Subject: Folding six-rotor trainer for flying schools

Hello,

We build crop-spraying drones. From our catalogue we also want to offer flying schools a trainer: a folding, electric six-rotor drone for students taking the medium-class remote pilot licence. We expect to sell 300 a year. It should be a middle-priced product.

The licence class starts at 25 kg, so with 10 kg of ballast it must take off above that, and below 35 kg. The schools' ballast is a stack of steel plates, 200 x 120 mm and 53 mm high, with four M6 holes at 168 x 96 mm. It must fly on two of the six-cell packs they already own: 22 Ah, 25C, 220 x 98 x 70 mm and 2.5 kg each. With ballast we need 12 minutes of hover with a fifth of the charge left. For a few seconds it must pull at least twice its weight, so that an instructor can save a bad approach.

In flight it may measure 2.7 m over the propeller tips. For the van it must fold by hand, without tools, into a circle of 1.3 m and stand no higher than 800 mm. Packs are changed between lessons, also without tools.

Students land hard. It should take a sink rate of 1 m/s, ballast on board, without bending anything. Lessons go on in light rain, so the electronics in the body need IP43. A student must be able to tell the nose from the tail.

Two limits on our side. We have no extraction for carbon dust, so we can't saw or drill carbon. And four fitters with hand tools assemble everything, so nothing should need skilled adjustment.

Regards

---

**Thirty kilograms in the air**

The packs weigh 5 kg and the ballast 10. I budget 18 kg for the aircraft with its packs, which gives 28 kg at takeoff, and size everything for 30.

Six rotors then carry 30 x 9.81 / 6 = 49 N each in hover. The propellers measure 758 mm on rotor axes 838 mm from the centre. Six rotors on a circle stand as far apart as its radius, so 80 mm remain between discs, and the span is 2 x (838 + 379) = 2,434 mm. Propellers of 847 mm would fill the 2.7 m limit and save a tenth of the hover power, but each arm grows by 89 mm. Propellers of 600 mm would shorten the arms, but hover power would be 758 / 600 = 1.26 times as high.

I expect 3,200 W in hover. With the packs in series that is 3,200 / 44.4 = 72 A, and four fifths of 22 Ah last 14.7 minutes. The 600 mm propeller would bring that down to 11.6, short of the 12 asked. Packs in parallel would double the current in every arm, so series it is.

At 4,000 rpm I estimate 150 N per rotor. Thrust goes with speed squared, so hover needs about 2,290 rpm, or 240 rad/s. Each motor takes 533 W, so its torque is at most 533 / 240 = 2.2 N m. The motor I choose is a direct-drive outrunner of 100 rpm/V, rated at 2.5 N m with a 6 N m peak. Full throttle scales to 2.2 x 150 / 49 = 6.7 N m for a motor without losses. With a tenth or more lost as heat, it comes to about the 6 N m peak, so it leaves no reserve and is only for seconds. With the current capped as below, and all six pulling alike, each motor needs 669 / 900 of that, or 4.5 N m.

**A joint that thrust can't open**

Arms could fold down or sideways. Folding down makes the narrower package. But thrust and landing shocks then act about the hinge pin, so a latch must resist one of them, and the pods would hang about 55 mm above the floor. With a vertical pin neither load acts about it. I fold sideways.

The pin stands 388 mm out and 32 mm to one side of the arm. Folding by 112° brings each rotor axis to 524 mm from the centre. With the pod's 51 mm radius, the folded ring is 1,150 mm across. The blades fold inward along the arms.

The inner hinge half is a half-round cradle, into which the outer tube swings; the outer half closes the other side. An over-centre latch would be quicker, but it pulls at one point. Instead a nylon sleeve on an M45 x 2 thread draws a cone over both halves and wedges them onto the tube. It needs ten turns per arm. An O-ring in its lip drags on the tube, to keep it from walking back or sliding away when undone. Whether it stays tight under vibration, and as the nylon creeps, isn't shown: it needs a shake test, and a positive lock if it turns. In the van, an acetal clip on each hinge snaps over the neighbour's folded tube.

The arm tubes are drawn 7075, 40 x 0.8 mm. Carbon would be stiffer for its mass, but this shop can't cut it. Where its bed in the hub ends, full thrust bends the inner tube with 150 N x (838 - 158) mm = 102 N m. The section modulus is 947 mm³, so the stress is 108 MPa, far below the yield of about 500 MPa. A 30 mm tube of the same wall would see 195 MPa and bend 2.4 times as far.

**One tub for arms, legs and electronics**

Two flat plates with clamps between them would need no mould, but they keep no rain out. I choose a tub moulded in PA6-GF30, 364 x 314 x 68 mm, with a half-round bed for each arm. Two aluminium saddles draw the tube up into its bed. Thrust levers the tube about the bed's outer end, which on four of the arms lies 51 mm beyond the inner saddle. That saddle takes up to 150 x 680 / 51 = 2.0 kN on two M4 screws. Ribs carry this into the wall of a central well, which holds the distribution board. A formed ABS canopy closes the top on a foam gasket.

Each pod is a pair of A380 castings that clamp the tube and also house the motor. I buy the stator and magnet ring without a frame. The stator goes on a turned carrier with two 6901 bearings, the ring on a turned cap above it. The speed controller sits under the motor's floor. Air enters below it, passes the windings and leaves through 18 slots in the turning cap. So the pods can't be sealed; their controllers are potted and their windings varnished.

Processes follow the numbers. Pods and blades come in thousands a year, which suits casting and moulding. Straight tubes are sawn and drilled in jigs, the tray and basket are laser-cut and folded, and brackets needed once per aircraft are printed in PA12.

**Landing like a student**

At 30 kg and 1 m/s, the legs must take 15 J. They leave the hub 240 mm apart and lean out by 20° to skids 600 mm apart. Upright legs would keep the 240 mm stance and run through the tray, which is 270 mm wide. Each leg is two tubes: a 20 x 1.2 mm lower one in 7075 slides 62 mm into a 24 mm upper one. Two cross bolts release a skid from its legs, and a third then frees a bent lower leg. The front lower legs are red and the rear ones black, which marks the nose.

Two crossbars carry the tray. The packs stand on it in a slotted basket, and the ballast bolts underneath between the bars, with 5 mm to spare on each side. The packs slide out to the rear after two thumb screws.

**Current and leads**

Each pack plugs into a 250 A anti-spark socket under the tail; pulling a plug is the hard isolation. Short 4 AWG leads run through the hub's floor to the board. Uncapped, full throttle would draw 390 A. The sockets would bear that for 10 s, but the board's M8 terminals are rated for only 250 A, and each arm's own 50 A fuse would carry 390 / 6 = 65 A. A melted fuse would stop a rotor in mid-rescue, so the flight controller must cap the draw at 250 A from the start, and at 200 A after 5 s. The first cap isn't in the model yet. At 250 A that is 42 A per arm, and still 900 x (250 / 390)^(2/3) = 669 N of thrust. Steering can still load one arm up to 65 A, so each speed controller also needs a limit that its 50 A fuse bears, and fuses and terminals must still be tested at the cap. Each arm's leads run inside the tubes with 50 mm of slack for the fold, held by a grommet at each end.

**Order of work**

Inserts, sockets and distribution board go into the hub first, then legs and skids. The stubs follow with their hinges, then the outer arms. Each arm's leads are threaded through the empty tubes with their plugs on, and slit grommets close round them afterwards. Dog-point screws clock tubes and pods, so no fitter has to level a motor by eye. Tray, basket, avionics and canopy come next; propellers, packs and door come last. To change an outer arm, the canopy comes off on eight screws and the electronics deck on four, its leads are unplugged and the pivot bolt is drawn.

**Against the brief**

- Takeoff mass: met on the budget at 28 kg. Adding up the pieces and wire points nearer 31.5 kg, still inside 25 to 35; to be weighed.
- Ballast and packs: met in nominal size, with nuts at 168 x 96 mm and 0.2 mm of play on each side of the packs. Real packs can vary by more than that, so the foam guides need a wider opening; a swollen pack mustn't fly. The schools' packs must first get the anti-spark plugs and a fuse each, and one of each pair a foam spacer. Two plugs and a spacer come with each aircraft; the fuses are still to be chosen.
- Hover: 14.7 minutes with a fifth left, and about 13.6 at 31.5 kg. Met on paper, to be flown.
- Thrust: 669 N under the 250 A cap, against 309 N of weight at 31.5 kg, or 2.2 times, for 5 s. That is only 8% above the twofold asked, on an estimated thrust: to be tested at full mass, with the packs down to a fifth.
- Span 2,434 mm of 2,700, folded circle 1,150 mm of 1,300, height 679 mm of 800: met.
- Folding and pack change without tools: met, though six sleeves mean sixty turns, and each arm can close fully only once its neighbour has swung past 80°, so the fitter or student goes round twice.
- Landing at 1 m/s: to be tested. I estimate that the lower legs and skids yield near 1.5 m/s at 28 kg, so 1.4 at 31.5 kg, but only 1.0 if one skid takes it all. That leaves no reserve, so thicker lower legs and skids are to be worked out.
- IP43 for the body: to be tested. The pods and the packs' slotted basket don't have it, so a rain cover for the packs is still to be drawn.
- Nose and tail: marked by colour; to be tested at a distance.
- No carbon to cut: met.
- No skilled adjustment: missed in the drives. The bells must be pressed together and balanced, and the blades weighed and paired. I order the bells from the motor maker with that done, and the blades from the moulder in matched pairs, at a higher price. Neither has agreed yet, so the miss stands.
- Price: not costed, so a middle price isn't shown; parts, moulds and labour must be priced before release. The hub's mould serves only 300 parts a year.

The weak spots are my own choices. The main fuses are missed: the path from the packs to the board has none. A short there can start a fire, so before release each pack needs a fuse close to it that carries 250 A and breaks a dead short. To be worked out are the current that two full packs drive into a short at 50.4 V, a fuse that breaks it, and a place for it behind each pack, where the door leaves 12 mm. The model doesn't have these fuses. The hub may see about 65 MPa at full throttle, an estimate that a loaded test must confirm. Moist PA6-GF30 breaks near 110 MPa, but the hub's fatigue and creep are yet to be calculated. The 0.8 mm arm tubes will dent if knocked; I must work out what a dented one still bears, and thicken the wall if that is too little. The tray's and basket's edges are brushed by hand, which costs the fitters time.

design.py (build123d, millimetres) builds the pieces and their assembly, and ends with product, the parts list, where each made piece names the folder of its shop programs. Its other words: bodies: what moves as one, the first standing still; joins: how the copies of a body hold; joints: a tree, each at 0 in the pose drawn; stops: copies that meet at the end of a range; order: each copy with the way it comes from, and how far; show: about six seconds of the product at work; limbs: a latch, tab or flap that bends as part of its piece; carries: the load of its use; yearly: how many are made in a year; spec: the ratings, loads, sizes and flows of such a product; drives: what moves each axis; tools: tool points with their payload; balances: it walks, flies, swims or balances; harnesses: wires and cables with their ends, holds and runs, cut to length; tolerances: datums, sizes and fits that matter, by piece. Part 1 of 3:

FILE: design.py
"""Folding six-rotor trainer. Side arms along X, skids along Y, nose toward -Y."""

from collections import namedtuple
from math import asin, atan, cos, degrees, hypot, radians, sin, sqrt, tan

from build123d import *


Bore = namedtuple("Bore", "at along d depth tapped", defaults=[False])
UP, DOWN = (0, 0, 1), (0, 0, -1)
BOTH = (1, -1)
QUARTERS = [(1, -1), (-1, -1), (1, 1), (-1, 1)]
M3_CLEAR, M4_CLEAR = 3.4, 4.5
SLIP = 0.1  # a tube's play in its socket
CORE_DRAFT = 0.6


def polar(r, angle, z=0):
    return Vector(r * cos(radians(angle)), r * sin(radians(angle)), z)


def slope(angle):
    return tan(radians(angle))


# ---- Skeleton
ARM_Z = 555
ARM_ANGLES = [0, 60, 120, 180, 240, 300]
MOTOR_R = 838
FOLD_R = 388
PIVOT_Y = -32
FOLD_ANGLE = 112  # the folded arm lies in the next arm's clip
TUBE_D, TUBE_WALL = 40, 0.8
DOG_D, DOG_L, DOG_THREAD = 2.5, 4, 6  # a dog-point screw clocks the tube in the hub and in the pod

# ---- Hub (origin: where the arm axes meet)
HUB_HALF_W, HUB_HALF_L, HUB_SLANT = 182, 157, 164
HUB_SIDE_Y, HUB_SHOULDER_X = 38, 131
HUB_TOP, HUB_BOTTOM = 28, -40
HUB_WALL, HUB_DRAFT, HUB_CORNER, HUB_CHAMFER = 3, 1.5, 14, 5
HUB_QUARTER = [(HUB_HALF_W, HUB_SIDE_Y),
               (HUB_SHOULDER_X, (HUB_SLANT - HUB_SHOULDER_X / 2) / sin(radians(60))),
               (2 * (HUB_SLANT - HUB_HALF_L * sin(radians(60))), HUB_HALF_L)]
ARM_FACES = [HUB_SLANT if a % 180 else HUB_HALF_W for a in ARM_ANGLES]
WELL_R, WELL_TOP, WELL_WALL = 95, 26, 1.7
SOCKET_R = 23.3
RIB, RIB_TOP, CROSS_RIB_Y = 1.4, -1, 132
GUSSET_T, GUSSET_TOP, GUSSET_FLAT, GUSSET_DRAFT = 1.1, WELL_TOP - 1, 7, 0.5  # the ribs at the well's six corners climb its whole wall
SIDE_GUSSET, END_GUSSET = (93, 165, 177), (105, CROSS_RIB_Y, 159)  # from the middle: start, foot of the slope, end
HUB_FILLET, HUB_COVE = HUB_WALL / 2, 2.5  # inside radii: where two walls meet, and where one wall bends
BAY_HALF_W, BAY_WALL, BAY_ROOF = 31.5, 2.4, 3.3  # the room under each socket
ROOT_SADDLE_W, ROOT_SADDLE_T, ROOT_EAR, ROOT_GAP = 12, 3, 7, 1  # two saddles draw each stub up into its socket
ROOT_SCREW_Y, ROOT_BOSS_D, ROOT_BOSS_Z = 26, 12, 13
ROOT_SADDLES = [Rot(0, 0, a) * Pos(r, 0, 0) for a, face in zip(ARM_ANGLES, ARM_FACES) for r in (WELL_R + 12, face - 14)]
ROOT_BOSSES = [(saddle * Pos(0, s * ROOT_SCREW_Y, 0)).position for saddle in ROOT_SADDLES for s in BOTH]
LEAD_BORE, WELL_HOLE = 9, 25  # the arm's plugs pass the well's wall before its grommet goes in
STUB_SCREW_R, STUB_BOSS_Z = 128, 27.5
STUB_BOSSES = [polar(STUB_SCREW_R, a, STUB_BOSS_Z) for a in ARM_ANGLES]
BOSS_D, BOSS_H = 7.5, 8.5
DECK_Z, DECK_T = 31, 2
DECK_SCREWS = [polar(104, a) for a in (60, 120, 240, 300)]
POWER_BOARD_Z, POWER_BOARD_R, POWER_BOARD_T = -6, 55, 2
POWER_BOARD_SCREWS = [polar(40, a) for a in (30, 150, 210, 330)]
TERMINALS = [(s * 12, 14) for s in BOTH]  # plus and minus
TERMINAL_W, TERMINAL_H, TERMINAL_D, LUG_T = 16, 12, 8, 1.5
TERMINAL_CLEAR = 2  # from the minus terminal's brass body to the plus copper round it
FEED_AT, FEED_COLUMNS, FEED_ROWS, VIA_PITCH = (-9, 26), 10, 5, 1.5  # vias that join the plus planes behind the terminals
TERMINAL_TOP = POWER_BOARD_Z + POWER_BOARD_T + TERMINAL_H
TERMINAL_PINS, TERMINAL_HOLE = [(x, y) for x in (-6, -2, 2, 6) for y in (-6, -2, 2, 6)], 1.8
PLUG_X, PLUG_Z, PLUG_PITCH = 22, -65, 18
MAIN_GROMMETS, MAIN_BORE, MAIN_HOLE = [(s * 18, 83) for s in BOTH], 9, 13
BRACKET_SCREWS = [(s * 20, 122) for s in BOTH]
BUTTON_Z, BUTTON_D, BUTTON_L = 12, 16, 14
GNSS_GROMMET_Z, GNSS_HOLE = 5, 12
CANOPY_SCREW_Z, CANOPY_SCREW_PITCH = 22, 54

# ---- Canopy
GASKET_T, GASKET_SHEET = 1.4, 2  # closed-cell foam, squeezed and free
CANOPY_Z = HUB_TOP + GASKET_T
CANOPY_WALL, CANOPY_INSET, CANOPY_DRAFT = 2, 0.5, 4
ROOF_AXIS_Z = -181
RIDGE, FLANK = (275, 360), (269, 380)  # radius about the roof's axis, and across
RIDGE_W, RIDGE_SIDE, CANOPY_SHOULDER = 114, 60, 6
BROW_AT, BROW_R = (127, 52, -56), 110  # a blister over each of the four slanting walls between two arms
STRIP_L, STRIP_T = 66, 3
COLLAR_L, COLLAR_WALL, COLLAR_END_R = 20, 2, 24
COLLAR_BASE, COLLAR_DROP = (27.5, 31), 3.5

# ---- Arm fold (origin: on the arm's axis, abreast of the pivot)
HINGE_FROM, LUG_FROM, LUG_TO, CRADLE_TO, HINGE_TO = -63, -28, 12, 68, 99  # the threaded end stays short of the sleeve's lip, so that the cone always grips first
MOUTH, LIP = 14, 2
HINGE_D, HINGE_BORE, HINGE_SOCKET_D, SHELL_D = 50, 38, 47, 48
LUG_Z, LUG_GAP, LUG_R = 25, 37, 8
LAND_HALF_W, LAND_TO = 13, 24
HINGE_BAND_D, HINGE_BAND_L = 49.5, 9
PIVOT_D, PIVOT_THREAD_L = 6, 9.5  # ISO 7379 shoulder screw, plain through both lugs
PIVOT_BUSH_D, PIVOT_BUSH_L, PIVOT_FLANGE = 8, 8, (12, 1)
KNUCKLE_H, KNUCKLE_TO = 34.8, 32
SCARF = 0.25  # each half shell stops this short of the middle
SLEEVE_FROM, SLEEVE_L, SLEEVE_D = 52, 58, 54
CONE_TIP_D = 45.8  # the sleeve's cone wedges the cradle onto the tube
LOCK_THREAD_D, LOCK_PITCH, LOCK_THREAD_FROM, LOCK_TURNS = 45, 2, 78, 10  # M45 x 2, running out in the full wall
SHELL_TO, SHELL_FILLET = 72, 3  # where the half shell joins the threaded ring
SLEEVE_THREAD_FROM, SLEEVE_THREAD_TO, SLEEVE_LIP = 32, 46, 6
SLEEVE_RING, SLEEVE_GROOVE_D, SLEEVE_GROOVE_W = 2, 43.3, 3  # an O-ring drags on the tube and keeps the sleeve, tight or undone
SLEEVE_RING_X = SLEEVE_L - SLEEVE_LIP / 2
STUB_FROM, STUB_TO = WELL_R + HUB_WALL, FOLD_R - MOUTH - LIP
STUB_PIN_X, TUBE_PIN_X = -46, 42
CLIP_AT, CLIP_T, CLIP_LEG, CLIP_PIN_D = Vector(7, 7), 12, 5.3, 5
CLIP_DISC, CLIP_DISC_H = (5.2, 12, 0.5), 0.7  # a disc spring under each screw head, 0.9 high when free, presses with 260 N
CLIP_ANGLE = 51  # swung out against its stop screws
CLIP_STOP = CLIP_AT + polar(9, CLIP_ANGLE) + polar(CLIP_T / 2 + 2.75, CLIP_ANGLE - 90)
CLIP_WEB, CLIP_JAW_T, CLIP_HOOK, CLIP_HOOK_R = 3.5, 6.5, 4, 3  # the hooks hold the folded arm with about 10 N m
CLIP_SKEW = CLIP_ANGLE - (150 - FOLD_ANGLE)  # from square to the folded tube
FOLDED_AXIS = (Vector(FOLD_R, PIVOT_Y) + polar(-PIVOT_Y, 90 - FOLD_ANGLE)).rotate(Axis.Z, 60)
CLIP_REACH = (FOLDED_AXIS - CLIP_AT - (FOLD_R, 0)).dot(polar(1, 150 - FOLD_ANGLE)) / cos(radians(CLIP_SKEW))
CLIP_NOSE = CLIP_REACH - TUBE_D / 2 / cos(radians(CLIP_SKEW)) - CLIP_T / 2 * slope(CLIP_SKEW)
CLIP_CREST = Vector(CLIP_REACH + 1.5 + sqrt(CLIP_HOOK * (TUBE_D + 2 * CLIP_HOOK_R - CLIP_HOOK)), TUBE_D / 2 - CLIP_HOOK + CLIP_HOOK_R)

# ---- Motor pod (origin: where the rotor's axis meets the arm's)
POD_R, POD_BOTTOM, POD_TOP = 50, -25, 41
FLOOR_UNDER, FLOOR_TOP = 8.3, 10.5
CLAMP_FROM, CLAMP_R, CLAMP_GAP = -103, 23, 0.5
CLAMP_BAND_R, CLAMP_BAND_L = 24, 5
POD_SCREW_X, POD_BOSS_Z = -78, 26.5
POD_HOLE, POD_GROMMET_X, POD_GROMMET_WALL = 13, -49.3, 2
TUBE_FROM, TUBE_TO = FOLD_R + MOUTH + LIP, MOTOR_R - POD_R
EARS, EAR_H = [(x, s * 26.2) for x in (-91, -63) for s in BOTH], 9
NOSE_SCREWS, NOSE_FLOOR = [polar(38, s * 40) for s in BOTH], 2.5
MOTOR_SCREWS = [polar(19.5, a) for a in (45, 135, 225, 315)]
ESC_SCREWS, ESC_TOP, ESC_FROM, ESC_TO, ESC_W, ESC_H, ESC_EAR = [(-8, s * 34) for s in BOTH], 4, -30, 14, 56, 20, 2
PHASE_R = 33
BEARING_BORE, BEARING_D, BEARING_W, BEARING_PRESS = 12, 24, 6, 0.01  # 6901
SPIGOT_D, SPIGOT_Z, FLANGE_D, POST_D, POST_TOP = 29, 9, 48, 30, 42
STATOR_D, STATOR_Z, STATOR_H, SLOTS, WINDING = 81, 17, 20, 36, 3.5
RING_D, RING_WALL, RING_FROM, RING_TO, MAGNETS = 89, 1.5, 15, 42.5, 40
RING_SEAT_L, RING_PRESS, RING_SEAT_BAND = 5, 0.1, (0, 0.035)  # the ring's H7 bore is pressed over the cap's spigot and tightens as it warms
CAP_Z, CAP_SHOULDER, CAP_CROWN, CAP_TOP, CAP_FLAT_R = 45.5, 48.5, 52.5, 56, 27
FAN_SLOTS, FAN_SLOT_W, FAN_EYE_R = 18, 10, 33  # the cap's vanes draw air through the windings and throw it out under the rim
CAP_UNDER, CAP_BOSS_D, CAP_BOSS_TOP = 51, 17, 64
SHAFT_END, SHAFT_COLLAR_D, SHAFT_PRESS = 5.5, 15, 0.04
JOURNAL_D = BEARING_BORE - 0.02  # 12 f5: it slides through both bearings by hand, with room for retaining compound
PRELOAD_H = 1  # a wave spring under the shaft's collar, 1.8 high when free, preloads both bearings
BELL_WASHER_T = 1.2  # a screw in the shaft's end keeps the bell against the thrust
SHIM_T, CIRCLIP_D, CIRCLIP_T = 0.5, 10, 1.2  # DIN 6799 groove

# ---- Propeller
PROP_SCREWS = [polar(11.5, a) for a in (45, 135, 225, 315)]
BLADE_PIVOT, BLADE_BOLT_D, BLADE_TOE = 29, 8, 2
BLADE_BUSH_D, BLADE_BUSH_L, EYE_D, EYE_T = 12, 8, 20, 7.8  # a bronze bush in a boss takes the blade's 2 kN
KNURL_TEETH, KNURL_DEPTH, KNURL_L = 18, 0.5, 5  # the bush is moulded in, and its straight knurl carries the folding friction
ROOT_R, ROOT_T, ROOT_L = 16, 5.6, 19
YOKE_T, YOKE_HALF_W, BLADE_WASHER_T, YOKE_PLATE_T = 7, 14, 1.5, 3
BLADE_RING, RING_SQUEEZE = 2, 0.2  # an O-ring inside each washer sets the folding friction
BLADE_GAP = BLADE_RING * (1 - RING_SQUEEZE)
YOKE_H = YOKE_T + EYE_T + 2 * BLADE_GAP
YOKE_STOP = BLADE_PIVOT - ROOT_R / cos(radians(BLADE_TOE)) - YOKE_HALF_W * slope(BLADE_TOE)
BLADE_Z = CAP_TOP + YOKE_T + BLADE_GAP + EYE_T / 2
BLADE_CAMBER = 0.055  # with this pitch, about 150 N of thrust at 4000 rpm
# Station, leading edge, trailing edge, thickness, pitch angle, rise, share of aerofoil
BLADE_ROWS = [(17, 15.5, -15.5, 5.4, 0, 0, 0), (29, 16.5, -18.5, 5.4, 6, 0, 0.3), (43, 19, -24.5, 5.4, 14, 0.6, 0.8),
              (59, 21.5, -30.5, 5.2, 18.5, 1.2, 1), (79, 23, -33, 5, 19.5, 1.7, 1), (104, 23, -33, 4.7, 18.3, 2.2, 1),
              (134, 22.3, -31.7, 4.3, 16.3, 2.5, 1), (169, 21.2, -29.8, 3.9, 14.2, 2.8, 1), (204, 19.8, -27.7, 3.5, 12.5, 3, 1),
              (239, 18.3, -25.2, 3.1, 11.2, 3.2, 1), (272, 16.5, -22.5, 2.8, 10.2, 3.4, 1), (299, 14.8, -19.9, 2.6, 9.5, 3.6, 1),
              (320, 12.8, -17.4, 2.4, 9, 3.8, 1), (335, 10, -15, 2.2, 8.6, 4, 1), (345, 5.5, -12, 1.9, 8.4, 4.3, 1),
              (350, 0.5, -8.5, 1.5, 8.3, 4.6, 1)]

# ---- Landing gear (lengths along a leg count from the skid's axis)
SKID_X, SKID_D, SKID_WALL, SKID_HALF = 300, 30, 0.8, 272
CAP_D, CAP_L, CAP_NOSE = 41, 58, 13
CAP_GRIP = 0.7
SKID_Z = CAP_D / 2
LEG_Y, LEG_LEAN = 75, 20
LOWER_LEG_D, LOWER_LEG_WALL, UPPER_LEG_D, UPPER_LEG_WALL = 20, 1.2, 24, 1.9
CROSSBAR_Z, CROSSBAR_D, CROSSBAR_WALL = 323, 20, 1
LEG_L = (ARM_Z + HUB_BOTTOM - SKID_Z) / cos(radians(LEG_LEAN))
CROSSBAR_S = (CROSSBAR_Z - SKID_Z) / cos(radians(LEG_LEAN))
LEG_TOP_X = SKID_X - LEG_L * sin(radians(LEG_LEAN))
CROSSBAR_X = SKID_X - CROSSBAR_S * sin(radians(LEG_LEAN))
CROSSBAR_HALF = round(CROSSBAR_X) - 16
INWARD = Vector(-cos(radians(LEG_LEAN)), 0, sin(radians(LEG_LEAN)))
PLUMB = Vector(sin(radians(LEG_LEAN)), 0, cos(radians(LEG_LEAN)))
TEE_RING_D, TEE_HALF, TEE_NECK_D, TEE_H, TEE_BOLT_S = 35, 18, 25, 68, 48
TEE_RING_PAD, TEE_NECK_PAD = 17.6, 12.6
KNEE_D, KNEE_FROM, KNEE_TO, KNEE_BOLT_S, KNEE_PAD = 29, -10, 40, 27, 15
BRANCH_L, BRANCH_BOLT_S, BRANCH_PAD = 44, 31, CROSSBAR_D / 2
FOOT_D, FOOT_L, FOOT_T, FOOT_BOLT_S, FOOT_PAD = 30, 38, 4, -25, 15.1
FOOT_SCREWS = [(a * 12, b * 19) for a, b in QUARTERS]
LOWER_LEG_FROM, LOWER_LEG_L = SKID_D / 2 + 0.5, 358
UPPER_LEG_FROM, UPPER_LEG_L = CROSSBAR_S + KNEE_FROM, 209

# ---- Tray and basket
SADDLE_T = 2
TRAY_HALF_W, TRAY_HALF_L, TRAY_T, TRAY_LIP = 135, 129, 1.5, 13
TRAY_TOP = CROSSBAR_Z + CROSSBAR_D / 2 + SADDLE_T + TRAY_T
TRAY_BOLTS = [(a * 109, b * LEG_Y) for a, b in QUARTERS]
BASKET_HALF_W, BASKET_HALF_L, BASKET_H, BASKET_T, BASKET_FOOT = 97, 122, 130, 1.2, 20
VENT, VENT_PITCH, VENT_Z = (30, 9, 3), (42, 15.5), 64
END_VENTS, SIDE_VENTS, TOP_VENTS, TRAY_VENTS, WING_VENTS = (4, 7), (5, 7), (4, 14), (3, 14), (1, 7)
DOOR_HALF_W, DOOR_Y, DOOR_FROM, DOOR_CHEEK = BASKET_HALF_W + BASKET_T, BASKET_HALF_L + 2 * BASKET_T, 3.5, 22
DOOR_SCREW_Y, DOOR_WINDOW, DOOR_VENT_ROWS = 111, (112, 44, 10), 3
CLINCH_HOLE = 5.4
EDGE_BREAK = 0.3  # brushed on the flat blanks
PACK, PACK_X, PACK_Y, PAD_T, LEAD_Z = (70, 220, 98), 36.5, BASKET_T, 3, 84
PACKS_HALF_W = PACK_X + PACK[0] / 2
GUIDE_Y, GUIDE_T, GUIDE_PLAY = 1.5 * VENT_PITCH[0], 12, 0.2  # the packs slide in through two stiff foam arches
END_PAD, END_PAD_SQUEEZE = (13, 50), 1  # the door presses the packs between four pads
BALLAST_NUTS, BALLAST_HOLE = [(a * 84, b * 48) for a, b in QUARTERS], 8.7  # four M6 hold 10 kg of steel plates, 200 x 120 x 53, under the tray

# ---- Avionics
MAST_R, MAST_D, MAST_BORE, MAST_FROM, MAST_TO, MAST_FLANGE = 196, 14, 10, 39, 100, (26, 2)
PUCK_D, PUCK_H = 65, 24
MAST_RING_R, MAST_RING_W, MAST_BOLT_Z, MAST_EAR = 207, 10, -29, 5.5
DECK_CORNERS = [(88, 62), (60, 97)]
DECK_WINDOWS, DECK_WINDOW_D = [(0, -54), (-68, 42)], 20
FC_BOARD, FC_T, FC_SCREWS = (64, 56), 1.6, [(a * 28, b * 24) for a, b in QUARTERS]
FC_CASE, FC_WALL, FC_PAD_T, FC_SEAT, FC_LID_H = (69, 61), 2, 2, 7, 8
# Socket: the way it faces, its place along that edge, pins
FC_SOCKETS = {"J1": (90, 2, 5), "J2": (270, 0, 9), "J3": (180, 0, 6), "J4": (0, -2, 3), "J5": (0, 12, 4), "J6": (90, -16, 6)}
FC_USB = Rot(0, 0, 270) * Pos(FC_BOARD[1] / 2, 17)  # micro USB service port
DECK_TOP = DECK_Z + DECK_T
FC_Z = DECK_TOP + FC_PAD_T
MODULE, MODULE_AT = (46, 22, 12), (-25, 66)
RECEIVER, RECEIVER_AT = (30, 44, 10), (66, -42)
BRACKET_FROM, BRACKET_TO, BRACKET_T = 115, 149, 4
SOCKET_BODY, SOCKET_FLANGE_T, SOCKET_SCREW_X, PLUG_L = (18, 24, 37), 3, 13, 32  # QS12 connector


# ---- Shared features

def rod(at, along, d, length):
    return Solid.make_cylinder(d / 2, length, Plane(at, z_dir=along))


def taper(at, along, d, length, draft):
    """A round boss or core pin that narrows from d by its draft."""
    return Solid.make_cone(d / 2, d / 2 - length * slope(draft), length, Plane(at, z_dir=along))


def drill(bores):
    add([rod(b.at, b.along, b.d, b.depth) for b in bores], mode=Mode.SUBTRACT)


def cross_hole(centre, along, half, d=M3_CLEAR):
    return Bore(Vector(centre) - Vector(along) * half, along, d, 2 * half)


def bolt_pads(centre, along, half):
    """Flat seats for the head and the nut of a cross bolt."""
    add([taper(centre, Vector(along) * s, 9, half, 2) for s in BOTH])


def turned(profile, axis=Axis.Z):
    """A round piece from its (radius, z) or (x, radius) corners."""
    with BuildPart() as piece:
        with BuildSketch(Plane.XZ if axis == Axis.Z else Plane.XY):
            Polygon(*profile, align=None)
        revolve(axis=axis)
    return piece.part


def tube(d, wall, start, length, along, bores):
    with BuildPart() as piece:
        with BuildSketch(Plane(Vector(along) * start, z_dir=along)):
            Circle(d / 2)
            Circle(d / 2 - wall, mode=Mode.SUBTRACT)
        extrude(amount=length)
        drill(bores)
    return piece.part


def bent_strip(middle, t):
    """The section of a sheet along its middle line, with inside radii of one thickness."""
    with BuildSketch() as section:
        with BuildLine() as line:
            FilletPolyline(*middle, radius=1.5 * t)
        trace(line.edges(), line_width=t)
    return section.sketch


def creases(part):
    """The edges at which two faces meet at an angle."""
    normals = {}
    for face in part.faces():
        for edge in face.edges():
            normals.setdefault(edge, []).append(face.normal_at(edge @ 0.5))
    return ShapeList(edge for edge, pair in normals.items() if pair[0].get_angle(pair[-1]) > 10)


def break_edges(sheet, t):
    """Breaks a sheet's outline and slots on both faces. Round holes lie under their fasteners."""
    chamfer([edge for edge in creases(sheet.part) if edge.length > 1.1 * t and not edge.is_closed], EDGE_BREAK)


def hub_plan(inset, z):
    half = HUB_QUARTER + [(-x, y) for x, y in reversed(HUB_QUARTER)]
    with BuildSketch(Plane.XY.offset(z)) as plan:
        Polygon(*half, *[(-x, -y) for x, y in half], align=None)
        fillet(plan.vertices(), HUB_CORNER)
        if inset:
            offset(amount=-inset)
    return plan.sketch


def hub_body(inset):
    with BuildPart() as body:
        extrude(Plane(origin=(0, 0, HUB_TOP), x_dir=(1, 0, 0), z_dir=DOWN) * hub_plan(inset, 0), HUB_TOP - HUB_BOTTOM - inset, taper=HUB_DRAFT)
        chamfer(body.edges().group_by(Axis.Z)[0], HUB_CHAMFER - 0.6 * inset)
    return body.part


def wall_lean(z):
    return (HUB_TOP - z) * slope(HUB_DRAFT)


def shoulder_place(sx, sy):
    """On the rim in the middle of a wall between two arms: X out of the wall, Z up along it."""
    (x0, y0), (x1, y1) = HUB_QUARTER[:2]
    middle, out = (sx * (x0 + x1) / 2, sy * (y0 + y1) / 2, HUB_TOP), (sx * (y1 - y0), sy * (x0 - x1), 0)
    return Plane(middle, x_dir=out, z_dir=UP).location * Rot(0, HUB_DRAFT, 0)


def spot(place, *point):
    return (place * Pos(*point)).position


def way(place, *direction):
    return spot(place, *direction) - place.position


def screw_in(bore):
    return Plane(bore.at, z_dir=-Vector(bore.along)).location


def bore_at(place, d, depth):
    return Bore(place.position, way(place, DOWN), d, depth)


OUT_X, OUT_Y, FLIP = Rot(0, 90, 0), Rot(-90, 0, 0), Rot(180, 0, 0)
CANOPY_SCREWS = [shoulder_place(*q) * Pos(0, s * CANOPY_SCREW_PITCH / 2, CANOPY_SCREW_Z - HUB_TOP) * OUT_X for q in QUARTERS for s in BOTH]
GNSS_GROMMET = shoulder_place(-1, 1) * Pos(0, 0, GNSS_GROMMET_Z - HUB_TOP) * OUT_X
BUTTON = Pos(0, HUB_HALF_L - wall_lean(BUTTON_Z), BUTTON_Z) * Rot(-HUB_DRAFT, 0, 0) * OUT_Y
FLOOR_INSERTS = [(sx * LEG_TOP_X + x, sy * LEG_Y + y) for sx, sy in QUARTERS for x, y in FOOT_SCREWS] + BRACKET_SCREWS


# ---- Hub and canopy

HUB_SOCKETS = [bore for a, face in zip(ARM_ANGLES, ARM_FACES) for bore in (
    Bore(polar(face, a), polar(-1, a), TUBE_D + 3 * SLIP, 2 * HUB_WALL), Bore(polar(STUB_FROM, a), polar(-1, a), WELL_HOLE, HUB_WALL + 1))]
HUB_HOLES = [*[Bore(p, DOWN, 4.2, 11) for p in STUB_BOSSES],
             *[bore_at(place, M3_CLEAR, HUB_WALL + 1) for place in CANOPY_SCREWS],
             bore_at(GNSS_GROMMET, GNSS_HOLE, HUB_WALL + 1), bore_at(BUTTON, BUTTON_D, HUB_WALL + 1)]


def socket_bay(face):
    """The coring under one arm: a bay for the saddles, and over it the half-round bed of the stub, whose square end is the stub's stop."""
    start, length = STUB_FROM - 0.65, face - STUB_FROM - 3.2
    with BuildSketch(Plane.XY.offset(HUB_BOTTOM)) as mouth:
        with Locations((start, 0)):
            RectangleRounded(length, 2 * (BAY_HALF_W - HUB_BOTTOM * slope(CORE_DRAFT)), 3, align=(Align.MIN, Align.CENTER))
    with BuildPart() as bed:
        extrude(mouth.sketch, TUBE_D / 2 + 1 - HUB_BOTTOM, taper=CORE_DRAFT)
        with BuildSketch(Plane.YZ):
            Circle(TUBE_D / 2)
            Trapezoid(TUBE_D + 2 * HUB_WALL * slope(HUB_DRAFT), HUB_WALL, 90 - HUB_DRAFT, align=(Align.CENTER, Align.MAX))
        extrude(amount=face, mode=Mode.INTERSECT)
    with BuildPart() as bay:
        extrude(mouth.sketch, -HUB_BOTTOM, taper=CORE_DRAFT)
        fillet(bay.edges().group_by(Axis.Z)[-1], HUB_FILLET)
        add(bed.part)
    return bay.part


def hub_gusset(start, foot, end):
    """A rib along X that slopes up to the well's rim."""
    height = GUSSET_TOP - HUB_BOTTOM
    with BuildPart() as gusset:
        with BuildSketch(Plane.YZ.offset(start)):
            with Locations((0, HUB_BOTTOM)):
                Trapezoid(GUSSET_T + 2 * height * slope(GUSSET_DRAFT), height, 90 - GUSSET_DRAFT, align=(Align.CENTER, Align.MIN))
        extrude(amount=end - start)
        with BuildSketch(Plane.XZ):
            Polygon((start + GUSSET_FLAT, GUSSET_TOP), (foot, RIB_TOP), (end, RIB_TOP), (end, GUSSET_TOP), align=None)
        extrude(amount=HUB_WALL, both=True, mode=Mode.SUBTRACT)
    return gusset.part


def hub_ribs():
    """The rib grid, with a gusset at each corner of the well."""
    root = RIB - 2 * HUB_BOTTOM * slope(CORE_DRAFT)
    near, far = sorted({LEG_TOP_X + x for x, _ in FOOT_SCREWS})
    inner, outer = sorted({LEG_Y + y for _, y in FOOT_SCREWS})
    ribs = [(0, s * CROSS_RIB_Y, 106, root) for s in BOTH]
    for sx, sy in QUARTERS:
        ribs += [*[(sx * x, sy * (outer + 21) / 2, root, outer - 21) for x in (near, far)], (sx * 115, sy * outer, 74, root)]
    with BuildPart() as grid:
        for x, y, w, h in ribs:
            with BuildSketch(Plane.XY.offset(HUB_BOTTOM)):
                with Locations((x, y)):
                    Rectangle(w, h)
            extrude(amount=RIB_TOP - HUB_BOTTOM, taper=CORE_DRAFT)
        add([Rot(0, 0, a) * Pos(0, s * inner, 0) * hub_gusset(*SIDE_GUSSET) for a in (0, 180) for s in BOTH])
        add([Rot(0, 0, a) * hub_gusset(*END_GUSSET) for a in (90, 270)])
    return grid.part


def socket_section():
    """The outside of one socket: two flanks, their shoulders and the vault over the stub."""
    side = BAY_HALF_W + BAY_WALL
    flank = [(sqrt(SOCKET_R ** 2 - BAY_ROOF ** 2), BAY_ROOF), (side, BAY_ROOF), (side + (BAY_ROOF - HUB_BOTTOM) * slope(CORE_DRAFT), HUB_BOTTOM)]
    with BuildSketch() as section:
        with BuildLine():
            Polyline(*[(-y, z) for y, z in flank], *flank[::-1])
            ThreePointArc(flank[0], (0, SOCKET_R), (-flank[0][0], BAY_ROOF))
        make_face()
        for (y, z), radius in zip(flank, (HUB_COVE, HUB_FILLET + BAY_WALL)):
            fillet([section.vertices().sort_by_distance((s * y, z))[0] for s in BOTH], radius)
    return section.sketch


def well_prism(wall, bottom, angle):
    """All that lies within the well's inside (wall 0) or its outside."""
    with BuildPart() as prism:
        with BuildSketch(Plane.XY.offset(bottom)) as plan:
            RegularPolygon(WELL_R + wall, 6, major_radius=False, rotation=30)
            fillet(plan.vertices(), HUB_COVE + wall)
        extrude(amount=HUB_TOP - bottom)
        draft(prism.faces().filter_by(Axis.Z, reverse=True), Plane.XY.offset(WELL_TOP), angle)
    return prism.part


def hub_hollow():
    """The tub's room: the moat round the well and the six sockets, and the well itself, with rounded corners."""
    with BuildPart() as moat:
        add(hub_body(HUB_WALL))
        fillet(creases(moat.part).filter_by_position(Axis.Z, HUB_BOTTOM, WELL_TOP), HUB_COVE)
        add(well_prism(WELL_WALL, HUB_BOTTOM, CORE_DRAFT), mode=Mode.SUBTRACT)
        for a, face in zip(ARM_ANGLES, ARM_FACES):
            start = Plane(polar(WELL_R, a), x_dir=polar(1, a + 90), z_dir=polar(1, a))
            extrude(start * socket_section(), face - WELL_R, dir=start.z_dir, mode=Mode.SUBTRACT)
        fillet(creases(moat.part).filter_by_position(Axis.Z, HUB_BOTTOM, WELL_TOP), HUB_FILLET)
        add(hub_ribs(), mode=Mode.SUBTRACT)
    with BuildPart() as well:
        add(well_prism(0, HUB_BOTTOM + HUB_WALL, -CORE_DRAFT))
        fillet(well.edges().group_by(Axis.Z)[0], HUB_FILLET)
    return [moat.part, well.part, rod((0, 0, WELL_TOP), UP, 2.5 * WELL_R, HUB_TOP - WELL_TOP)]


def make_hub(sized=True):
    floor = HUB_BOTTOM + HUB_WALL
    with BuildPart() as hub:
        # The tub, with the well, six sockets and the ribs between them
        add(hub_body(0))
        add(hub_hollow(), mode=Mode.SUBTRACT)
        # Bosses and the towers of the distribution board
        add([taper((p.X, p.Y, 0), UP, 10.5, STUB_BOSS_Z, 1) for p in STUB_BOSSES])
        add([taper(p, UP, ROOT_BOSS_D + 0.4, ROOT_BOSS_Z, 1) for p in ROOT_BOSSES])
        add([taper(p, UP, BOSS_D + 1.2, DECK_Z, 1) for p in DECK_SCREWS])
        add([taper((x, y, floor - 1), UP, BOSS_D + 0.3, BOSS_H - HUB_WALL + 1, 1) for x, y in FLOOR_INSERTS])
        add([taper(p + (0, 0, floor - 1), UP, 9.2, POWER_BOARD_Z - floor + 1, 2) for p in POWER_BOARD_SCREWS])
        # Coring
        add([Rot(0, 0, a) * socket_bay(face) for a, face in zip(ARM_ANGLES, ARM_FACES)], mode=Mode.SUBTRACT)
        add([taper(p + (0, 0, HUB_BOTTOM), UP, 5, 22, 2) for p in POWER_BOARD_SCREWS], mode=Mode.SUBTRACT)
        add([taper(p, UP, M4_CLEAR + 0.2, ROOT_BOSS_Z, 1) for p in ROOT_BOSSES], mode=Mode.SUBTRACT)
        drill([*[Bore((x, y, HUB_BOTTOM), UP, 4, 6.7) for x, y in FLOOR_INSERTS],
               *[Bore(p + (0, 0, DECK_Z), DOWN, 4, 7.5) for p in DECK_SCREWS],
               *[Bore(p, DOWN, 5, DOG_THREAD + 0.2) for p in STUB_BOSSES],
               *[Bore(p + (0, 0, POWER_BOARD_Z), DOWN, 2.3, 9.5) for p in POWER_BOARD_SCREWS],
               *[Bore((x, y, HUB_BOTTOM), UP, MAIN_HOLE, HUB_WALL) for x, y in MAIN_GROMMETS]])
        if sized:
            drill(HUB_SOCKETS)
            drill(HUB_HOLES)
    return hub.part


ROOF_PLANE, ROOF_AXIS = Plane.XY.offset(ROOF_AXIS_Z), Axis((0, 0, ROOF_AXIS_Z), (1, 0, 0))


def roof(crown, across, wall):
    with BuildPart() as dome:
        with BuildSketch(ROOF_PLANE):
            with Locations((0, crown - across)):
                Circle(across - wall)
            with Locations((0, crown)):
                Rectangle(2 * HUB_HALF_W + 20, crown, mode=Mode.INTERSECT)
        revolve(axis=ROOF_AXIS, revolution_arc=180)
    return dome.part


def skirted(dome, wall, step=0):
    """A dome cut off at the canopy's drafted skirt, with a rounded shoulder."""
    foot = CANOPY_Z - 12
    with BuildPart() as body:
        extrude(hub_plan(CANOPY_INSET + wall + step - (CANOPY_Z - foot) * slope(CANOPY_DRAFT), foot), 85, taper=CANOPY_DRAFT)
        add(dome, mode=Mode.INTERSECT)
        top = body.faces().filter_by(GeomType.PLANE, reverse=True).sort_by(SortBy.AREA)[-1]
        fillet(top.edges().filter_by_position(Axis.Z, foot + 0.1, 100), CANOPY_SHOULDER - wall)
    return body.part


def canopy_body(wall, below=0):
    """All that lies under the canopy's outside (wall 0) or its inside."""
    with BuildPart() as ridge:
        with BuildSketch(ROOF_PLANE):
            foot = RIDGE_W - 2 * wall / sin(radians(RIDGE_SIDE)) + 20 / slope(RIDGE_SIDE)
            with Locations((0, RIDGE[0] - 15)):
                Trapezoid(foot, 20, RIDGE_SIDE, align=(Align.CENTER, Align.MIN))
                Rectangle(foot, 100, align=(Align.CENTER, Align.MAX))
        revolve(axis=ROOF_AXIS, revolution_arc=180)
        add(skirted(roof(*RIDGE, wall), wall, 0.1), mode=Mode.INTERSECT)
    with BuildPart() as body:
        add(skirted(Pos(BROW_AT) * Rot(0, 90, 0) * Solid.make_sphere(BROW_R - wall), wall, 0.1))
        mirror(about=Plane.XZ)
        mirror(about=Plane.YZ)
        add([skirted(roof(*FLANK, wall), wall), ridge.part])
        split(bisect_by=Plane.XY.offset(CANOPY_Z - below))
    return body.part


def make_canopy():
    with BuildPart() as canopy:
        add(canopy_body(0))
        add(canopy_body(CANOPY_WALL, 1), mode=Mode.SUBTRACT)
    return canopy.part


def make_canopy_gasket():
    with BuildPart() as gasket:
        extrude(hub_plan(0, 0) - hub_plan(HUB_WALL, 0), GASKET_SHEET)
    return gasket.part


# The strip's upper leg is bonded inside the canopy's skirt; its lower leg locates in the hub
STRIP_GLUE = [(-(CANOPY_INSET + CANOPY_WALL + 0.12) - (z - GASKET_T) * slope(CANOPY_DRAFT + HUB_DRAFT), z) for z in (GASKET_T + 0.4, 6)]
STRIP_SECTION = [(-HUB_WALL, -11), (-HUB_WALL, GASKET_T + 0.1), *STRIP_GLUE, (-HUB_WALL - STRIP_T, 6), (-HUB_WALL - STRIP_T, -11)]
STRIP_HOLES = [Bore((-HUB_WALL, s * CANOPY_SCREW_PITCH / 2, CANOPY_SCREW_Z - HUB_TOP), (-1, 0, 0), 3, STRIP_T, True) for s in BOTH]


def make_canopy_strip():
    with BuildPart() as strip:
        with BuildSketch(Plane.XZ):
            Polygon(*STRIP_SECTION, align=None)
        extrude(amount=STRIP_L / 2, both=True)
        drill(STRIP_HOLES)
    return strip.part


COLLAR_SEAT = Plane(origin=(0, 0, 0), x_dir=(0, 1, 0), z_dir=(1, 0, -slope(HUB_DRAFT)))


def collar_body(wall, end):
    with BuildPart() as body:
        with BuildSketch(Plane.YZ.offset(-1)):
            with Locations((0, -COLLAR_DROP)):
                Ellipse(COLLAR_BASE[1] - wall, COLLAR_BASE[0] - wall, rotation=-90)
        with BuildSketch(Plane(origin=(end, 0, 0), x_dir=DOWN, z_dir=(1, 0, 0))):
            Circle(COLLAR_END_R - wall)
        loft(ruled=True)
    return body.part


def make_root_collar():
    with BuildPart() as collar:
        add(collar_body(0, COLLAR_L))
        fillet(collar.edges().sort_by(Axis.X)[-1], 2)
        add(collar_body(COLLAR_WALL, COLLAR_L - 3), mode=Mode.SUBTRACT)
        split(bisect_by=COLLAR_SEAT)
        drill([Bore((0, 0, 0), (1, 0, 0), TUBE_D + 2 * SLIP, COLLAR_L)])
    return collar.part


# ---- Arms and their folding joints

STUB_DOG_HOLE = Bore((STUB_SCREW_R - STUB_FROM, 0, TUBE_D / 2), DOWN, DOG_D + SLIP / 2, 3)
TUBE_DOG_HOLE = Bore((MOTOR_R + POD_SCREW_X - TUBE_FROM, 0, TUBE_D / 2), DOWN, DOG_D + SLIP / 2, 3)
STUB_HOLES = [STUB_DOG_HOLE, cross_hole((FOLD_R + STUB_PIN_X - STUB_FROM, 0, 0), (0, 1, 0), TUBE_D / 2, 3.2)]
TUBE_HOLES = [TUBE_DOG_HOLE, Bore((FOLD_R + TUBE_PIN_X - TUBE_FROM, -TUBE_D / 2, 0), (0, 1, 0), 3.2, 3)]
SADDLE_HOLES = [Bore((0, s * ROOT_SCREW_Y, -ROOT_GAP), DOWN, 4, 2 * ROOT_EAR, True) for s in BOTH]


def saddle_section():
    half = [(ROOT_SCREW_Y + 4.5, -ROOT_GAP), (ROOT_SCREW_Y + 4.5, -ROOT_GAP - ROOT_EAR), (8, -TUBE_D / 2 - ROOT_SADDLE_T)]
    with BuildSketch() as section:
        Polygon(*half[::-1], *[(-y, z) for y, z in half], align=None)
        Circle(TUBE_D / 2, mode=Mode.SUBTRACT)
        fillet(section.vertices(), 1)
    return section.sketch


def make_root_saddle():
    with BuildPart() as saddle:
        extrude(Plane.YZ * saddle_section(), ROOT_SADDLE_W / 2, both=True)
        drill(SADDLE_HOLES)
    return saddle.part


def make_arm_stub():
    return tube(TUBE_D, TUBE_WALL, 0, STUB_TO - STUB_FROM, (1, 0, 0), STUB_HOLES)


def make_outer_tube():
    return tube(TUBE_D, TUBE_WALL, 0, TUBE_TO - TUBE_FROM, (1, 0, 0), TUBE_HOLES)


LUG_TIP = PIVOT_Y - LUG_R - 1
FIXED_HOLES = [Bore((STUB_PIN_X, s * HINGE_SOCKET_D / 2, 0), (0, -s, 0), 3, 5, True) for s in BOTH]
MOVING_HOLES = [Bore((TUBE_PIN_X, -SHELL_D / 2, 0), (0, 1, 0), 3, 5, True)]
STOP_HOLES = [Bore(CLIP_STOP + (0, 0, s * LUG_Z), (0, 0, -s), 3, 8.5, True) for s in BOTH]
WINDOW_R = 5.5


def fixed_section():
    """The extruded profile: a ring with two lugs."""
    with BuildSketch() as section:
        with Locations((LUG_TIP / 2, 0)):
            Rectangle(-LUG_TIP, 2 * LUG_Z)
            Rectangle(-LUG_TIP, LUG_GAP - 1, mode=Mode.SUBTRACT)
        Rectangle(2 * LAND_HALF_W, 2 * LUG_Z)
        Circle(HINGE_D / 2)
        Circle(HINGE_BORE / 2, mode=Mode.SUBTRACT)
    return section.sketch


def moving_section():
    """The extruded profile: a ring with the knuckle's block."""
    with BuildSketch() as section:
        with Locations((LUG_TIP / 2, 0)):
            Rectangle(-LUG_TIP, KNUCKLE_H)
        Circle(HINGE_D / 2)
        Circle(HINGE_BORE / 2, mode=Mode.SUBTRACT)
    return section.sketch


def on_lug(angle):
    return tuple(Vector(0, PIVOT_Y) + polar(LUG_R, angle))[:2]


LUG_EDGE = [(LUG_FROM, -HINGE_D / 2 - 0.5), on_lug(241), on_lug(285), on_lug(332), (LUG_TO, -HINGE_D / 2 - 1.5)]
KNUCKLE_EDGE = [on_lug(90), on_lug(180), on_lug(296), (KNUCKLE_TO, -HINGE_D / 2 - 0.5)]
FIXED_OUTSIDE = [(HINGE_FROM, HINGE_BAND_D / 2 - 1), (HINGE_FROM + 1, HINGE_BAND_D / 2), (LUG_FROM, HINGE_BAND_D / 2), (LUG_FROM, 50),
                 (LAND_TO, 50), (LAND_TO, SHELL_D / 2), (SLEEVE_FROM, SHELL_D / 2), (CRADLE_TO, CONE_TIP_D / 2)]
FIXED_WAIST = (HINGE_FROM + HINGE_BAND_L, LUG_FROM - 3)
FIXED_SOCKET = [(HINGE_FROM, TUBE_D / 2 + 0.6), (HINGE_FROM + 0.55, (TUBE_D + SLIP) / 2), (-MOUTH - LIP, (TUBE_D + SLIP) / 2), (-MOUTH - LIP, HINGE_BORE / 2 - 0.5)]
FIXED_CRADLE = [(CRADLE_TO, TUBE_D / 2), (MOUTH, TUBE_D / 2), (MOUTH, HINGE_BORE / 2 - 0.5)]
MOVING_OUTSIDE = [(HINGE_TO, LOCK_THREAD_D / 2 - 1.3), (HINGE_TO - 1.3, LOCK_THREAD_D / 2), (CRADLE_TO, LOCK_THREAD_D / 2), (CRADLE_TO, CONE_TIP_D / 2),
                  (SLEEVE_FROM, SHELL_D / 2), (KNUCKLE_TO, SHELL_D / 2), (KNUCKLE_TO, 47)]
MOVING_INSIDE = [(HINGE_TO, TUBE_D / 2 + 0.35), (HINGE_TO - 0.3, (TUBE_D + SLIP) / 2), (MOUTH + LIP, (TUBE_D + SLIP) / 2), (MOUTH + LIP, HINGE_BORE / 2 - 0.5)]


def make_fixed_hinge():
    with BuildPart() as hinge:
        extrude(Plane.YZ.offset(HINGE_FROM) * fixed_section(), CRADLE_TO - HINGE_FROM)
        add(turned(FIXED_OUTSIDE + FIXED_CRADLE + FIXED_SOCKET[::-1], Axis.X), mode=Mode.INTERSECT)
        add(Pos(FIXED_WAIST[0], 0, 0) * OUT_X * make_washer(HINGE_SOCKET_D, HINGE_D, FIXED_WAIST[1] - FIXED_WAIST[0]), mode=Mode.SUBTRACT)
        # The open side of the cradle, and the fork between the lugs
        with BuildSketch(Plane.XZ.offset(-SCARF)):
            with Locations((LUG_TO, 0)):
                Rectangle(CRADLE_TO, 60, align=(Align.MIN, Align.CENTER))
            with Locations((-MOUTH, 0)):
                RectangleRounded(50, LUG_GAP, WINDOW_R, align=(Align.MIN, Align.CENTER))
        extrude(amount=50, mode=Mode.SUBTRACT)
        with BuildSketch():
            with BuildLine():
                ThreePointArc(*LUG_EDGE[1:4])
                Polyline(*LUG_EDGE[3:], (LUG_TO, -50), (LUG_FROM, -50), *LUG_EDGE[:2])
            make_face()
        extrude(amount=30, both=True, mode=Mode.SUBTRACT)
        drill([cross_hole((0, PIVOT_Y, 0), DOWN, LUG_Z, PIVOT_D), *FIXED_HOLES, *STOP_HOLES, cross_hole(CLIP_AT, DOWN, LUG_Z, 4)])
    return hinge.part


def make_moving_hinge():
    with BuildPart() as hinge:
        extrude(Plane.YZ.offset(-LUG_R - 1) * moving_section(), HINGE_TO + LUG_R + 1)
        add(turned(MOVING_OUTSIDE + [(-20, 47), (-20, 10)] + MOVING_INSIDE[::-1], Axis.X), mode=Mode.INTERSECT)
        # Room for the cradle, and the mouth
        with BuildSketch():
            with Locations((SHELL_TO, -SCARF), (MOUTH, PIVOT_Y + LUG_R)):
                RectangleRounded(100, 40, SHELL_FILLET, align=(Align.MAX, Align.MIN))
        extrude(amount=30, both=True, mode=Mode.SUBTRACT)
        with BuildSketch():
            with BuildLine():
                ThreePointArc(*KNUCKLE_EDGE[:3])
                Polyline(*KNUCKLE_EDGE[2:], (KNUCKLE_TO, -50), (-20, -50), (-20, PIVOT_Y + LUG_R), KNUCKLE_EDGE[0])
            make_face()
        extrude(amount=30, both=True, mode=Mode.SUBTRACT)
        drill([cross_hole((0, PIVOT_Y, 0), DOWN, LUG_Z, PIVOT_BUSH_D), *MOVING_HOLES])
    return hinge.part


SLEEVE_CONE_L = CRADLE_TO - SLEEVE_FROM
SLEEVE_OUTSIDE = [(0, SLEEVE_D / 2 - 1), (1, SLEEVE_D / 2), (SLEEVE_L - 2, SLEEVE_D / 2), (SLEEVE_L, SLEEVE_D / 2 - 2)]
SLEEVE_INSIDE = [(0, SHELL_D / 2), (SLEEVE_CONE_L, CONE_TIP_D / 2), (SLEEVE_THREAD_FROM - 1.4, CONE_TIP_D / 2), (SLEEVE_THREAD_FROM - 1, LOCK_THREAD_D / 2),
                 (SLEEVE_L - SLEEVE_LIP, LOCK_THREAD_D / 2), (SLEEVE_L - SLEEVE_LIP, TUBE_D / 2 + 0.3), (SLEEVE_L, TUBE_D / 2 + 0.3)]


def make_lock_sleeve():
    with BuildPart() as sleeve:
        add(turned(SLEEVE_OUTSIDE + SLEEVE_INSIDE[::-1], Axis.X))
        drill([cross_hole((SLEEVE_RING_X, 0, 0), (1, 0, 0), SLEEVE_GROOVE_W / 2, SLEEVE_GROOVE_D)])
    return sleeve.part


CLIP_HOLES = [Bore((0, s * (LUG_Z + CLIP_LEG), CLIP_T / 2), (0, -s, 0), CLIP_PIN_D + SLIP, CLIP_LEG) for s in BOTH]


def clip_outline():
    """Two prongs straddle the hinge and spring along their whole length. The slender web stops the next arm's folded tube, and the hooks close behind it."""
    u, back, r, tail, top = CLIP_REACH, CLIP_NOSE - CLIP_WEB, TUBE_D / 2 + 0.2, -CLIP_T / 2, LUG_Z + CLIP_LEG
    flank, tip, crown = [tuple(CLIP_CREST + polar(CLIP_HOOK_R, a))[:2] for a in (225, 330, 70)]
    half = [crown, (u + 7, r + 4), (CLIP_NOSE, r + CLIP_JAW_T), (back - 16, top), (tail, top), (tail, LUG_Z), (back - 16, LUG_Z), (back, r + 1), (back, 0),
            (CLIP_NOSE, 0), (CLIP_NOSE, r), (flank[0] + flank[1] - r, r), flank]
    with BuildSketch() as outline:
        with BuildLine():
            Polyline(*half)
            ThreePointArc(flank, tip, crown)
        make_face()
        for corners, radius in (((1, 2, 3, 6), 9), ((7, 10, 11), 3.5), ((4,), 1.2)):
            fillet([outline.vertices().sort_by_distance(half[i])[0] for i in corners], radius)
        mirror(about=Plane.XZ)
    return outline.sketch


def clip_angle(r):
    """From the arm's axis, when the clip's web lies against a round of this radius."""
    back = CLIP_NOSE - CLIP_WEB
    return degrees(asin((r - CLIP_AT.Y) / hypot(back, CLIP_T / 2)) + atan(CLIP_T / 2 / back))


def make_arm_clip():
    with BuildPart() as clip:
        extrude(clip_outline(), CLIP_T)
        drill(CLIP_HOLES)
    return clip.part

# ---- Motor pods

def half_clamp(side):
    """Half of the tube clamp with its four ears, above (1) or below (-1) the arm's axis."""
    split_face = Plane(origin=(0, 0, side * CLAMP_GAP), x_dir=(1, 0, 0), z_dir=(0, 0, side))
    with BuildPart() as clamp:
        add(rod((CLAMP_FROM, 0, 0), (1, 0, 0), 2 * CLAMP_R, 70))
        add(Pos(CLAMP_FROM, 0, 0) * turned([(0, 0), (0, CLAMP_BAND_R), (CLAMP_BAND_L, CLAMP_BAND_R), (CLAMP_BAND_L + 2, CLAMP_BAND_R - 2), (CLAMP_BAND_L + 2, 0)], Axis.X))
        with BuildSketch(split_face):
            Rectangle(-2 * CLAMP_FROM, 80)
        extrude(amount=30, taper=2, mode=Mode.INTERSECT)
        with BuildSketch(split_face):
            with Locations([(x, 0) for x, y in EARS if y > 0]):
                SlotCenterToCenter(2 * EARS[0][1], 8.5, rotation=90)
        extrude(amount=EAR_H - CLAMP_GAP, taper=3)
    return clamp.part


def tube_seat(side):
    """The bed of the 40 mm arm tube, and the way of its leads into the pod."""
    with BuildPart() as seat:
        add(rod((CLAMP_FROM - 5, 0, 0), (1, 0, 0), TUBE_D, 70))
        split(bisect_by=Plane(origin=(-POD_R + 1, 0, 0), z_dir=(-1, 0, -side * slope(2.5))))
        add(rod((-POD_R - 5, 0, 0), (1, 0, 0), POD_HOLE, 15))
    return seat.part


def make_motor_mount(sized=True):
    with BuildPart() as mount:
        add(turned([(0, 0), (POD_R + 1, 0), (POD_R + 1, 1.5), (POD_R + 0.8, 4), (POD_R + 0.2, 5), (POD_R - 0.4, POD_TOP), (0, POD_TOP)]))
        add(half_clamp(1))
        add(taper((POD_SCREW_X, 0, EAR_H), UP, 10.5, POD_BOSS_Z - EAR_H, 3))
        # The motor's well above the floor, the controller's room under it
        add(turned([(0, FLOOR_TOP), (46.3, FLOOR_TOP), (47.3, FLOOR_TOP + 1), (48.2, POD_TOP), (0, POD_TOP)]), mode=Mode.SUBTRACT)
        add(turned([(0, 0), (48.3, 0), (47.7, FLOOR_UNDER - 1), (46.7, FLOOR_UNDER), (0, FLOOR_UNDER)]), mode=Mode.SUBTRACT)
        add(tube_seat(1), mode=Mode.SUBTRACT)
        add([taper(p + (0, 0, FLOOR_UNDER), DOWN, 7.6, FLOOR_UNDER, 3) for p in NOSE_SCREWS])
        add([taper((x, y, FLOOR_UNDER), DOWN, 7.4, FLOOR_UNDER - ESC_TOP, 4) for x, y in ESC_SCREWS])
        add([taper(polar(PHASE_R, a, FLOOR_TOP), DOWN, 19, 3, 7) for a in (0, 65, 135, 180, 225, 295)], mode=Mode.SUBTRACT)
        add(taper((0, 0, FLOOR_TOP), DOWN, SPIGOT_D - 0.4, 3, 6), mode=Mode.SUBTRACT)
        if sized:
            drill([MOTOR_SEAT, *MOUNT_HOLES])
    return mount.part


MOTOR_SEAT = Bore((0, 0, FLOOR_TOP), DOWN, SPIGOT_D + SLIP, 3)
MOUNT_HOLES = [Bore((POD_SCREW_X, 0, POD_BOSS_Z), DOWN, 4, DOG_THREAD + 1, True),
               *[Bore((x, y, EAR_H), DOWN, M3_CLEAR, EAR_H) for x, y in EARS],
               *[Bore(p + (0, 0, FLOOR_UNDER), UP, M4_CLEAR, 3) for p in MOTOR_SCREWS],
               *[Bore(p, UP, 3, FLOOR_TOP, True) for p in NOSE_SCREWS],
               *[Bore((x, y, ESC_TOP), UP, 3, FLOOR_TOP - ESC_TOP, True) for x, y in ESC_SCREWS]]
COVER_HOLES = [*[Bore((x, y, -CLAMP_GAP), DOWN, 3, EAR_H - CLAMP_GAP, True) for x, y in EARS], *[Bore(p, DOWN, M3_CLEAR, NOSE_FLOOR) for p in NOSE_SCREWS]]


def pod_bowl(wall):
    with BuildPart() as bowl:
        add(taper((0, 0, 0), DOWN, 2 * (POD_R - wall), -POD_BOTTOM - wall, 3))
        fillet(bowl.edges().sort_by(Axis.Z)[0], 7 - wall)
    return bowl.part


def make_pod_cover(sized=True):
    wall = 1.6
    with BuildPart() as cover:
        add(pod_bowl(0))
        split(bisect_by=Plane.XY.offset(-CLAMP_GAP), keep=Keep.BOTTOM)  # the rim stays clear, so that the screws squeeze the tube
        add(half_clamp(-1))
        add(pod_bowl(wall), mode=Mode.SUBTRACT)
        add(tube_seat(-1), mode=Mode.SUBTRACT)
        add([taper(p + (0, 0, POD_BOTTOM + 1), UP, 12, -POD_BOTTOM - 1, 2.5) for p in NOSE_SCREWS])
        add([taper(p + (0, 0, POD_BOTTOM), UP, 8.6, -POD_BOTTOM - NOSE_FLOOR, 2.5) for p in NOSE_SCREWS], mode=Mode.SUBTRACT)
        # Cooling air inlets
        with BuildSketch(Plane(origin=(-6, 0, POD_BOTTOM + wall), x_dir=(1, 0, 0), z_dir=DOWN)):
            with GridLocations(9, 28, 6, 2):
                SlotOverall(22, 4.5, rotation=90)
        extrude(amount=wall, taper=8, mode=Mode.SUBTRACT)
        if sized:
            drill(COVER_HOLES)
    return cover.part


SEAT_R = (BEARING_D - BEARING_PRESS) / 2
CARRIER_LOWER = [(SPIGOT_D / 2 - 0.4, SPIGOT_Z), (SPIGOT_D / 2, SPIGOT_Z + 0.4), (SPIGOT_D / 2, FLOOR_TOP), (FLANGE_D / 2, FLOOR_TOP), (FLANGE_D / 2, STATOR_Z)]
CARRIER_UPPER = [(POST_D / 2 - 0.5, POST_TOP), (POST_D / 2 - 0.02, POST_TOP - 0.5), (POST_D / 2 - 0.02, STATOR_Z)]
LOWER_SEAT = [(SEAT_R + 0.3, SPIGOT_Z), (SEAT_R, SPIGOT_Z + 0.3), (SEAT_R, SPIGOT_Z + BEARING_W), (SEAT_R - 1.5, SPIGOT_Z + BEARING_W)]
UPPER_SEAT = [(SEAT_R + 0.3, POST_TOP), (SEAT_R, POST_TOP - 0.3), (SEAT_R, POST_TOP - BEARING_W), (SEAT_R - 1.5, POST_TOP - BEARING_W)]
CARRIER_HOLES = [Bore(p + (0, 0, FLOOR_TOP), UP, 4, STATOR_Z - FLOOR_TOP, True) for p in MOTOR_SCREWS]


def make_stator_carrier():
    with BuildPart() as carrier:
        add(turned(CARRIER_LOWER + CARRIER_UPPER[::-1] + UPPER_SEAT + LOWER_SEAT[::-1]))
        drill(CARRIER_HOLES)
    return carrier.part


CAP_OUTSIDE = [(CAP_BOSS_D / 2 - 0.5, CAP_BOSS_TOP), (CAP_BOSS_D / 2 - 0.03, CAP_BOSS_TOP - 0.5), (CAP_BOSS_D / 2 - 0.03, CAP_TOP), (CAP_FLAT_R, CAP_TOP),
               (CAP_FLAT_R + 0.5, CAP_TOP - 0.5), (CAP_FLAT_R + 0.5, CAP_CROWN), (POD_R - 0.5, CAP_SHOULDER), (POD_R, CAP_SHOULDER - 0.5)]
RING_SEAT_R, RING_SEAT_Z = (RING_D + RING_PRESS) / 2 - RING_WALL, RING_TO - RING_SEAT_L
CAP_SPIGOT = [(RING_SEAT_R - 0.3, RING_SEAT_Z), (RING_SEAT_R, RING_SEAT_Z + 0.6), (RING_SEAT_R, RING_TO), (POD_R - 2, RING_TO), (POD_R - 2, CAP_Z), (POD_R, CAP_Z)]
CAP_INSIDE = [(RING_SEAT_R - 3.5, RING_SEAT_Z), (RING_SEAT_R - 3.5, RING_TO - 1), (FAN_EYE_R, RING_TO), (FAN_EYE_R, CAP_SHOULDER), (20, CAP_UNDER),
              (BEARING_BORE / 2 + 0.5, CAP_UNDER), (BEARING_BORE / 2, CAP_UNDER + 0.5), (BEARING_BORE / 2, CAP_BOSS_TOP)]
CAP_HOLES = [Bore(p + (0, 0, CAP_TOP), DOWN, 3, CAP_TOP - CAP_UNDER, True) for p in PROP_SCREWS]


def make_bell_cap():
    """The finished bell is balanced to G6.3 with putty in the cap's hollow."""
    with BuildPart() as cap:
        add(turned(CAP_OUTSIDE + CAP_SPIGOT[::-1] + CAP_INSIDE))
        with BuildSketch(Plane.XY.offset(CAP_Z)):
            with PolarLocations(RING_SEAT_R, FAN_SLOTS):
                Rectangle(26, FAN_SLOT_W)
        extrude(amount=RING_SEAT_Z - CAP_Z, mode=Mode.SUBTRACT)
        drill(CAP_HOLES)
    return cap.part


SHAFT_R, GROOVE_TOP = BEARING_BORE / 2, SPIGOT_Z - SHIM_T
GROOVE_W = CIRCLIP_T + 0.05
SHAFT_LOWER = [(SHAFT_R - 0.5, SHAFT_END), (JOURNAL_D / 2, SHAFT_END + 0.5), (JOURNAL_D / 2, POST_TOP + PRELOAD_H), (SHAFT_COLLAR_D / 2, POST_TOP + PRELOAD_H), (SHAFT_COLLAR_D / 2, CAP_UNDER)]
SHAFT_UPPER = [(SHAFT_R - 0.4, CAP_BOSS_TOP), (SHAFT_R + SHAFT_PRESS / 2, CAP_BOSS_TOP - 1), (SHAFT_R + SHAFT_PRESS / 2, CAP_UNDER)]
SHAFT_HOLES = [Bore((0, 0, CAP_BOSS_TOP), DOWN, 5, 7.5, True)]
SHAFT_TAPPING = [(r, CAP_BOSS_TOP - depth) for r, depth in ((2.5, 0), (2.5, 9.1), (2.1, 9.1), (2.1, 10.6), (0, 11.9))]


def make_rotor_shaft():
    with BuildPart() as shaft:
        add(turned([(0, SHAFT_END), *SHAFT_LOWER, *SHAFT_UPPER[::-1], *SHAFT_TAPPING]))
        add(Pos(0, 0, GROOVE_TOP - GROOVE_W) * make_washer(CIRCLIP_D, 20, GROOVE_W), mode=Mode.SUBTRACT)
    return shaft.part


# ---- Propellers

def yoke_outline():
    with BuildSketch() as outline:
        SlotCenterToCenter(2 * BLADE_PIVOT, 2 * YOKE_HALF_W)
    return outline.sketch


def make_blade_yoke():
    with BuildPart() as yoke:
        extrude(yoke_outline(), YOKE_T)
        # The middle block stops both blades, to either side
        Box(2 * YOKE_STOP, 2 * YOKE_HALF_W, YOKE_H, align=(Align.CENTER, Align.CENTER, Align.MIN))
        drill([Bore((0, 0, 0), UP, CAP_BOSS_D, YOKE_H), *[Bore(p, UP, M3_CLEAR, YOKE_H) for p in PROP_SCREWS],
               *[Bore((s * BLADE_PIVOT, 0, 0), UP, 6, YOKE_T) for s in BOTH]])
    return yoke.part


YOKE_PLATE_HOLES = [Bore((s * BLADE_PIVOT, 0, YOKE_PLATE_T), DOWN, BLADE_BOLT_D, YOKE_PLATE_T) for s in BOTH]
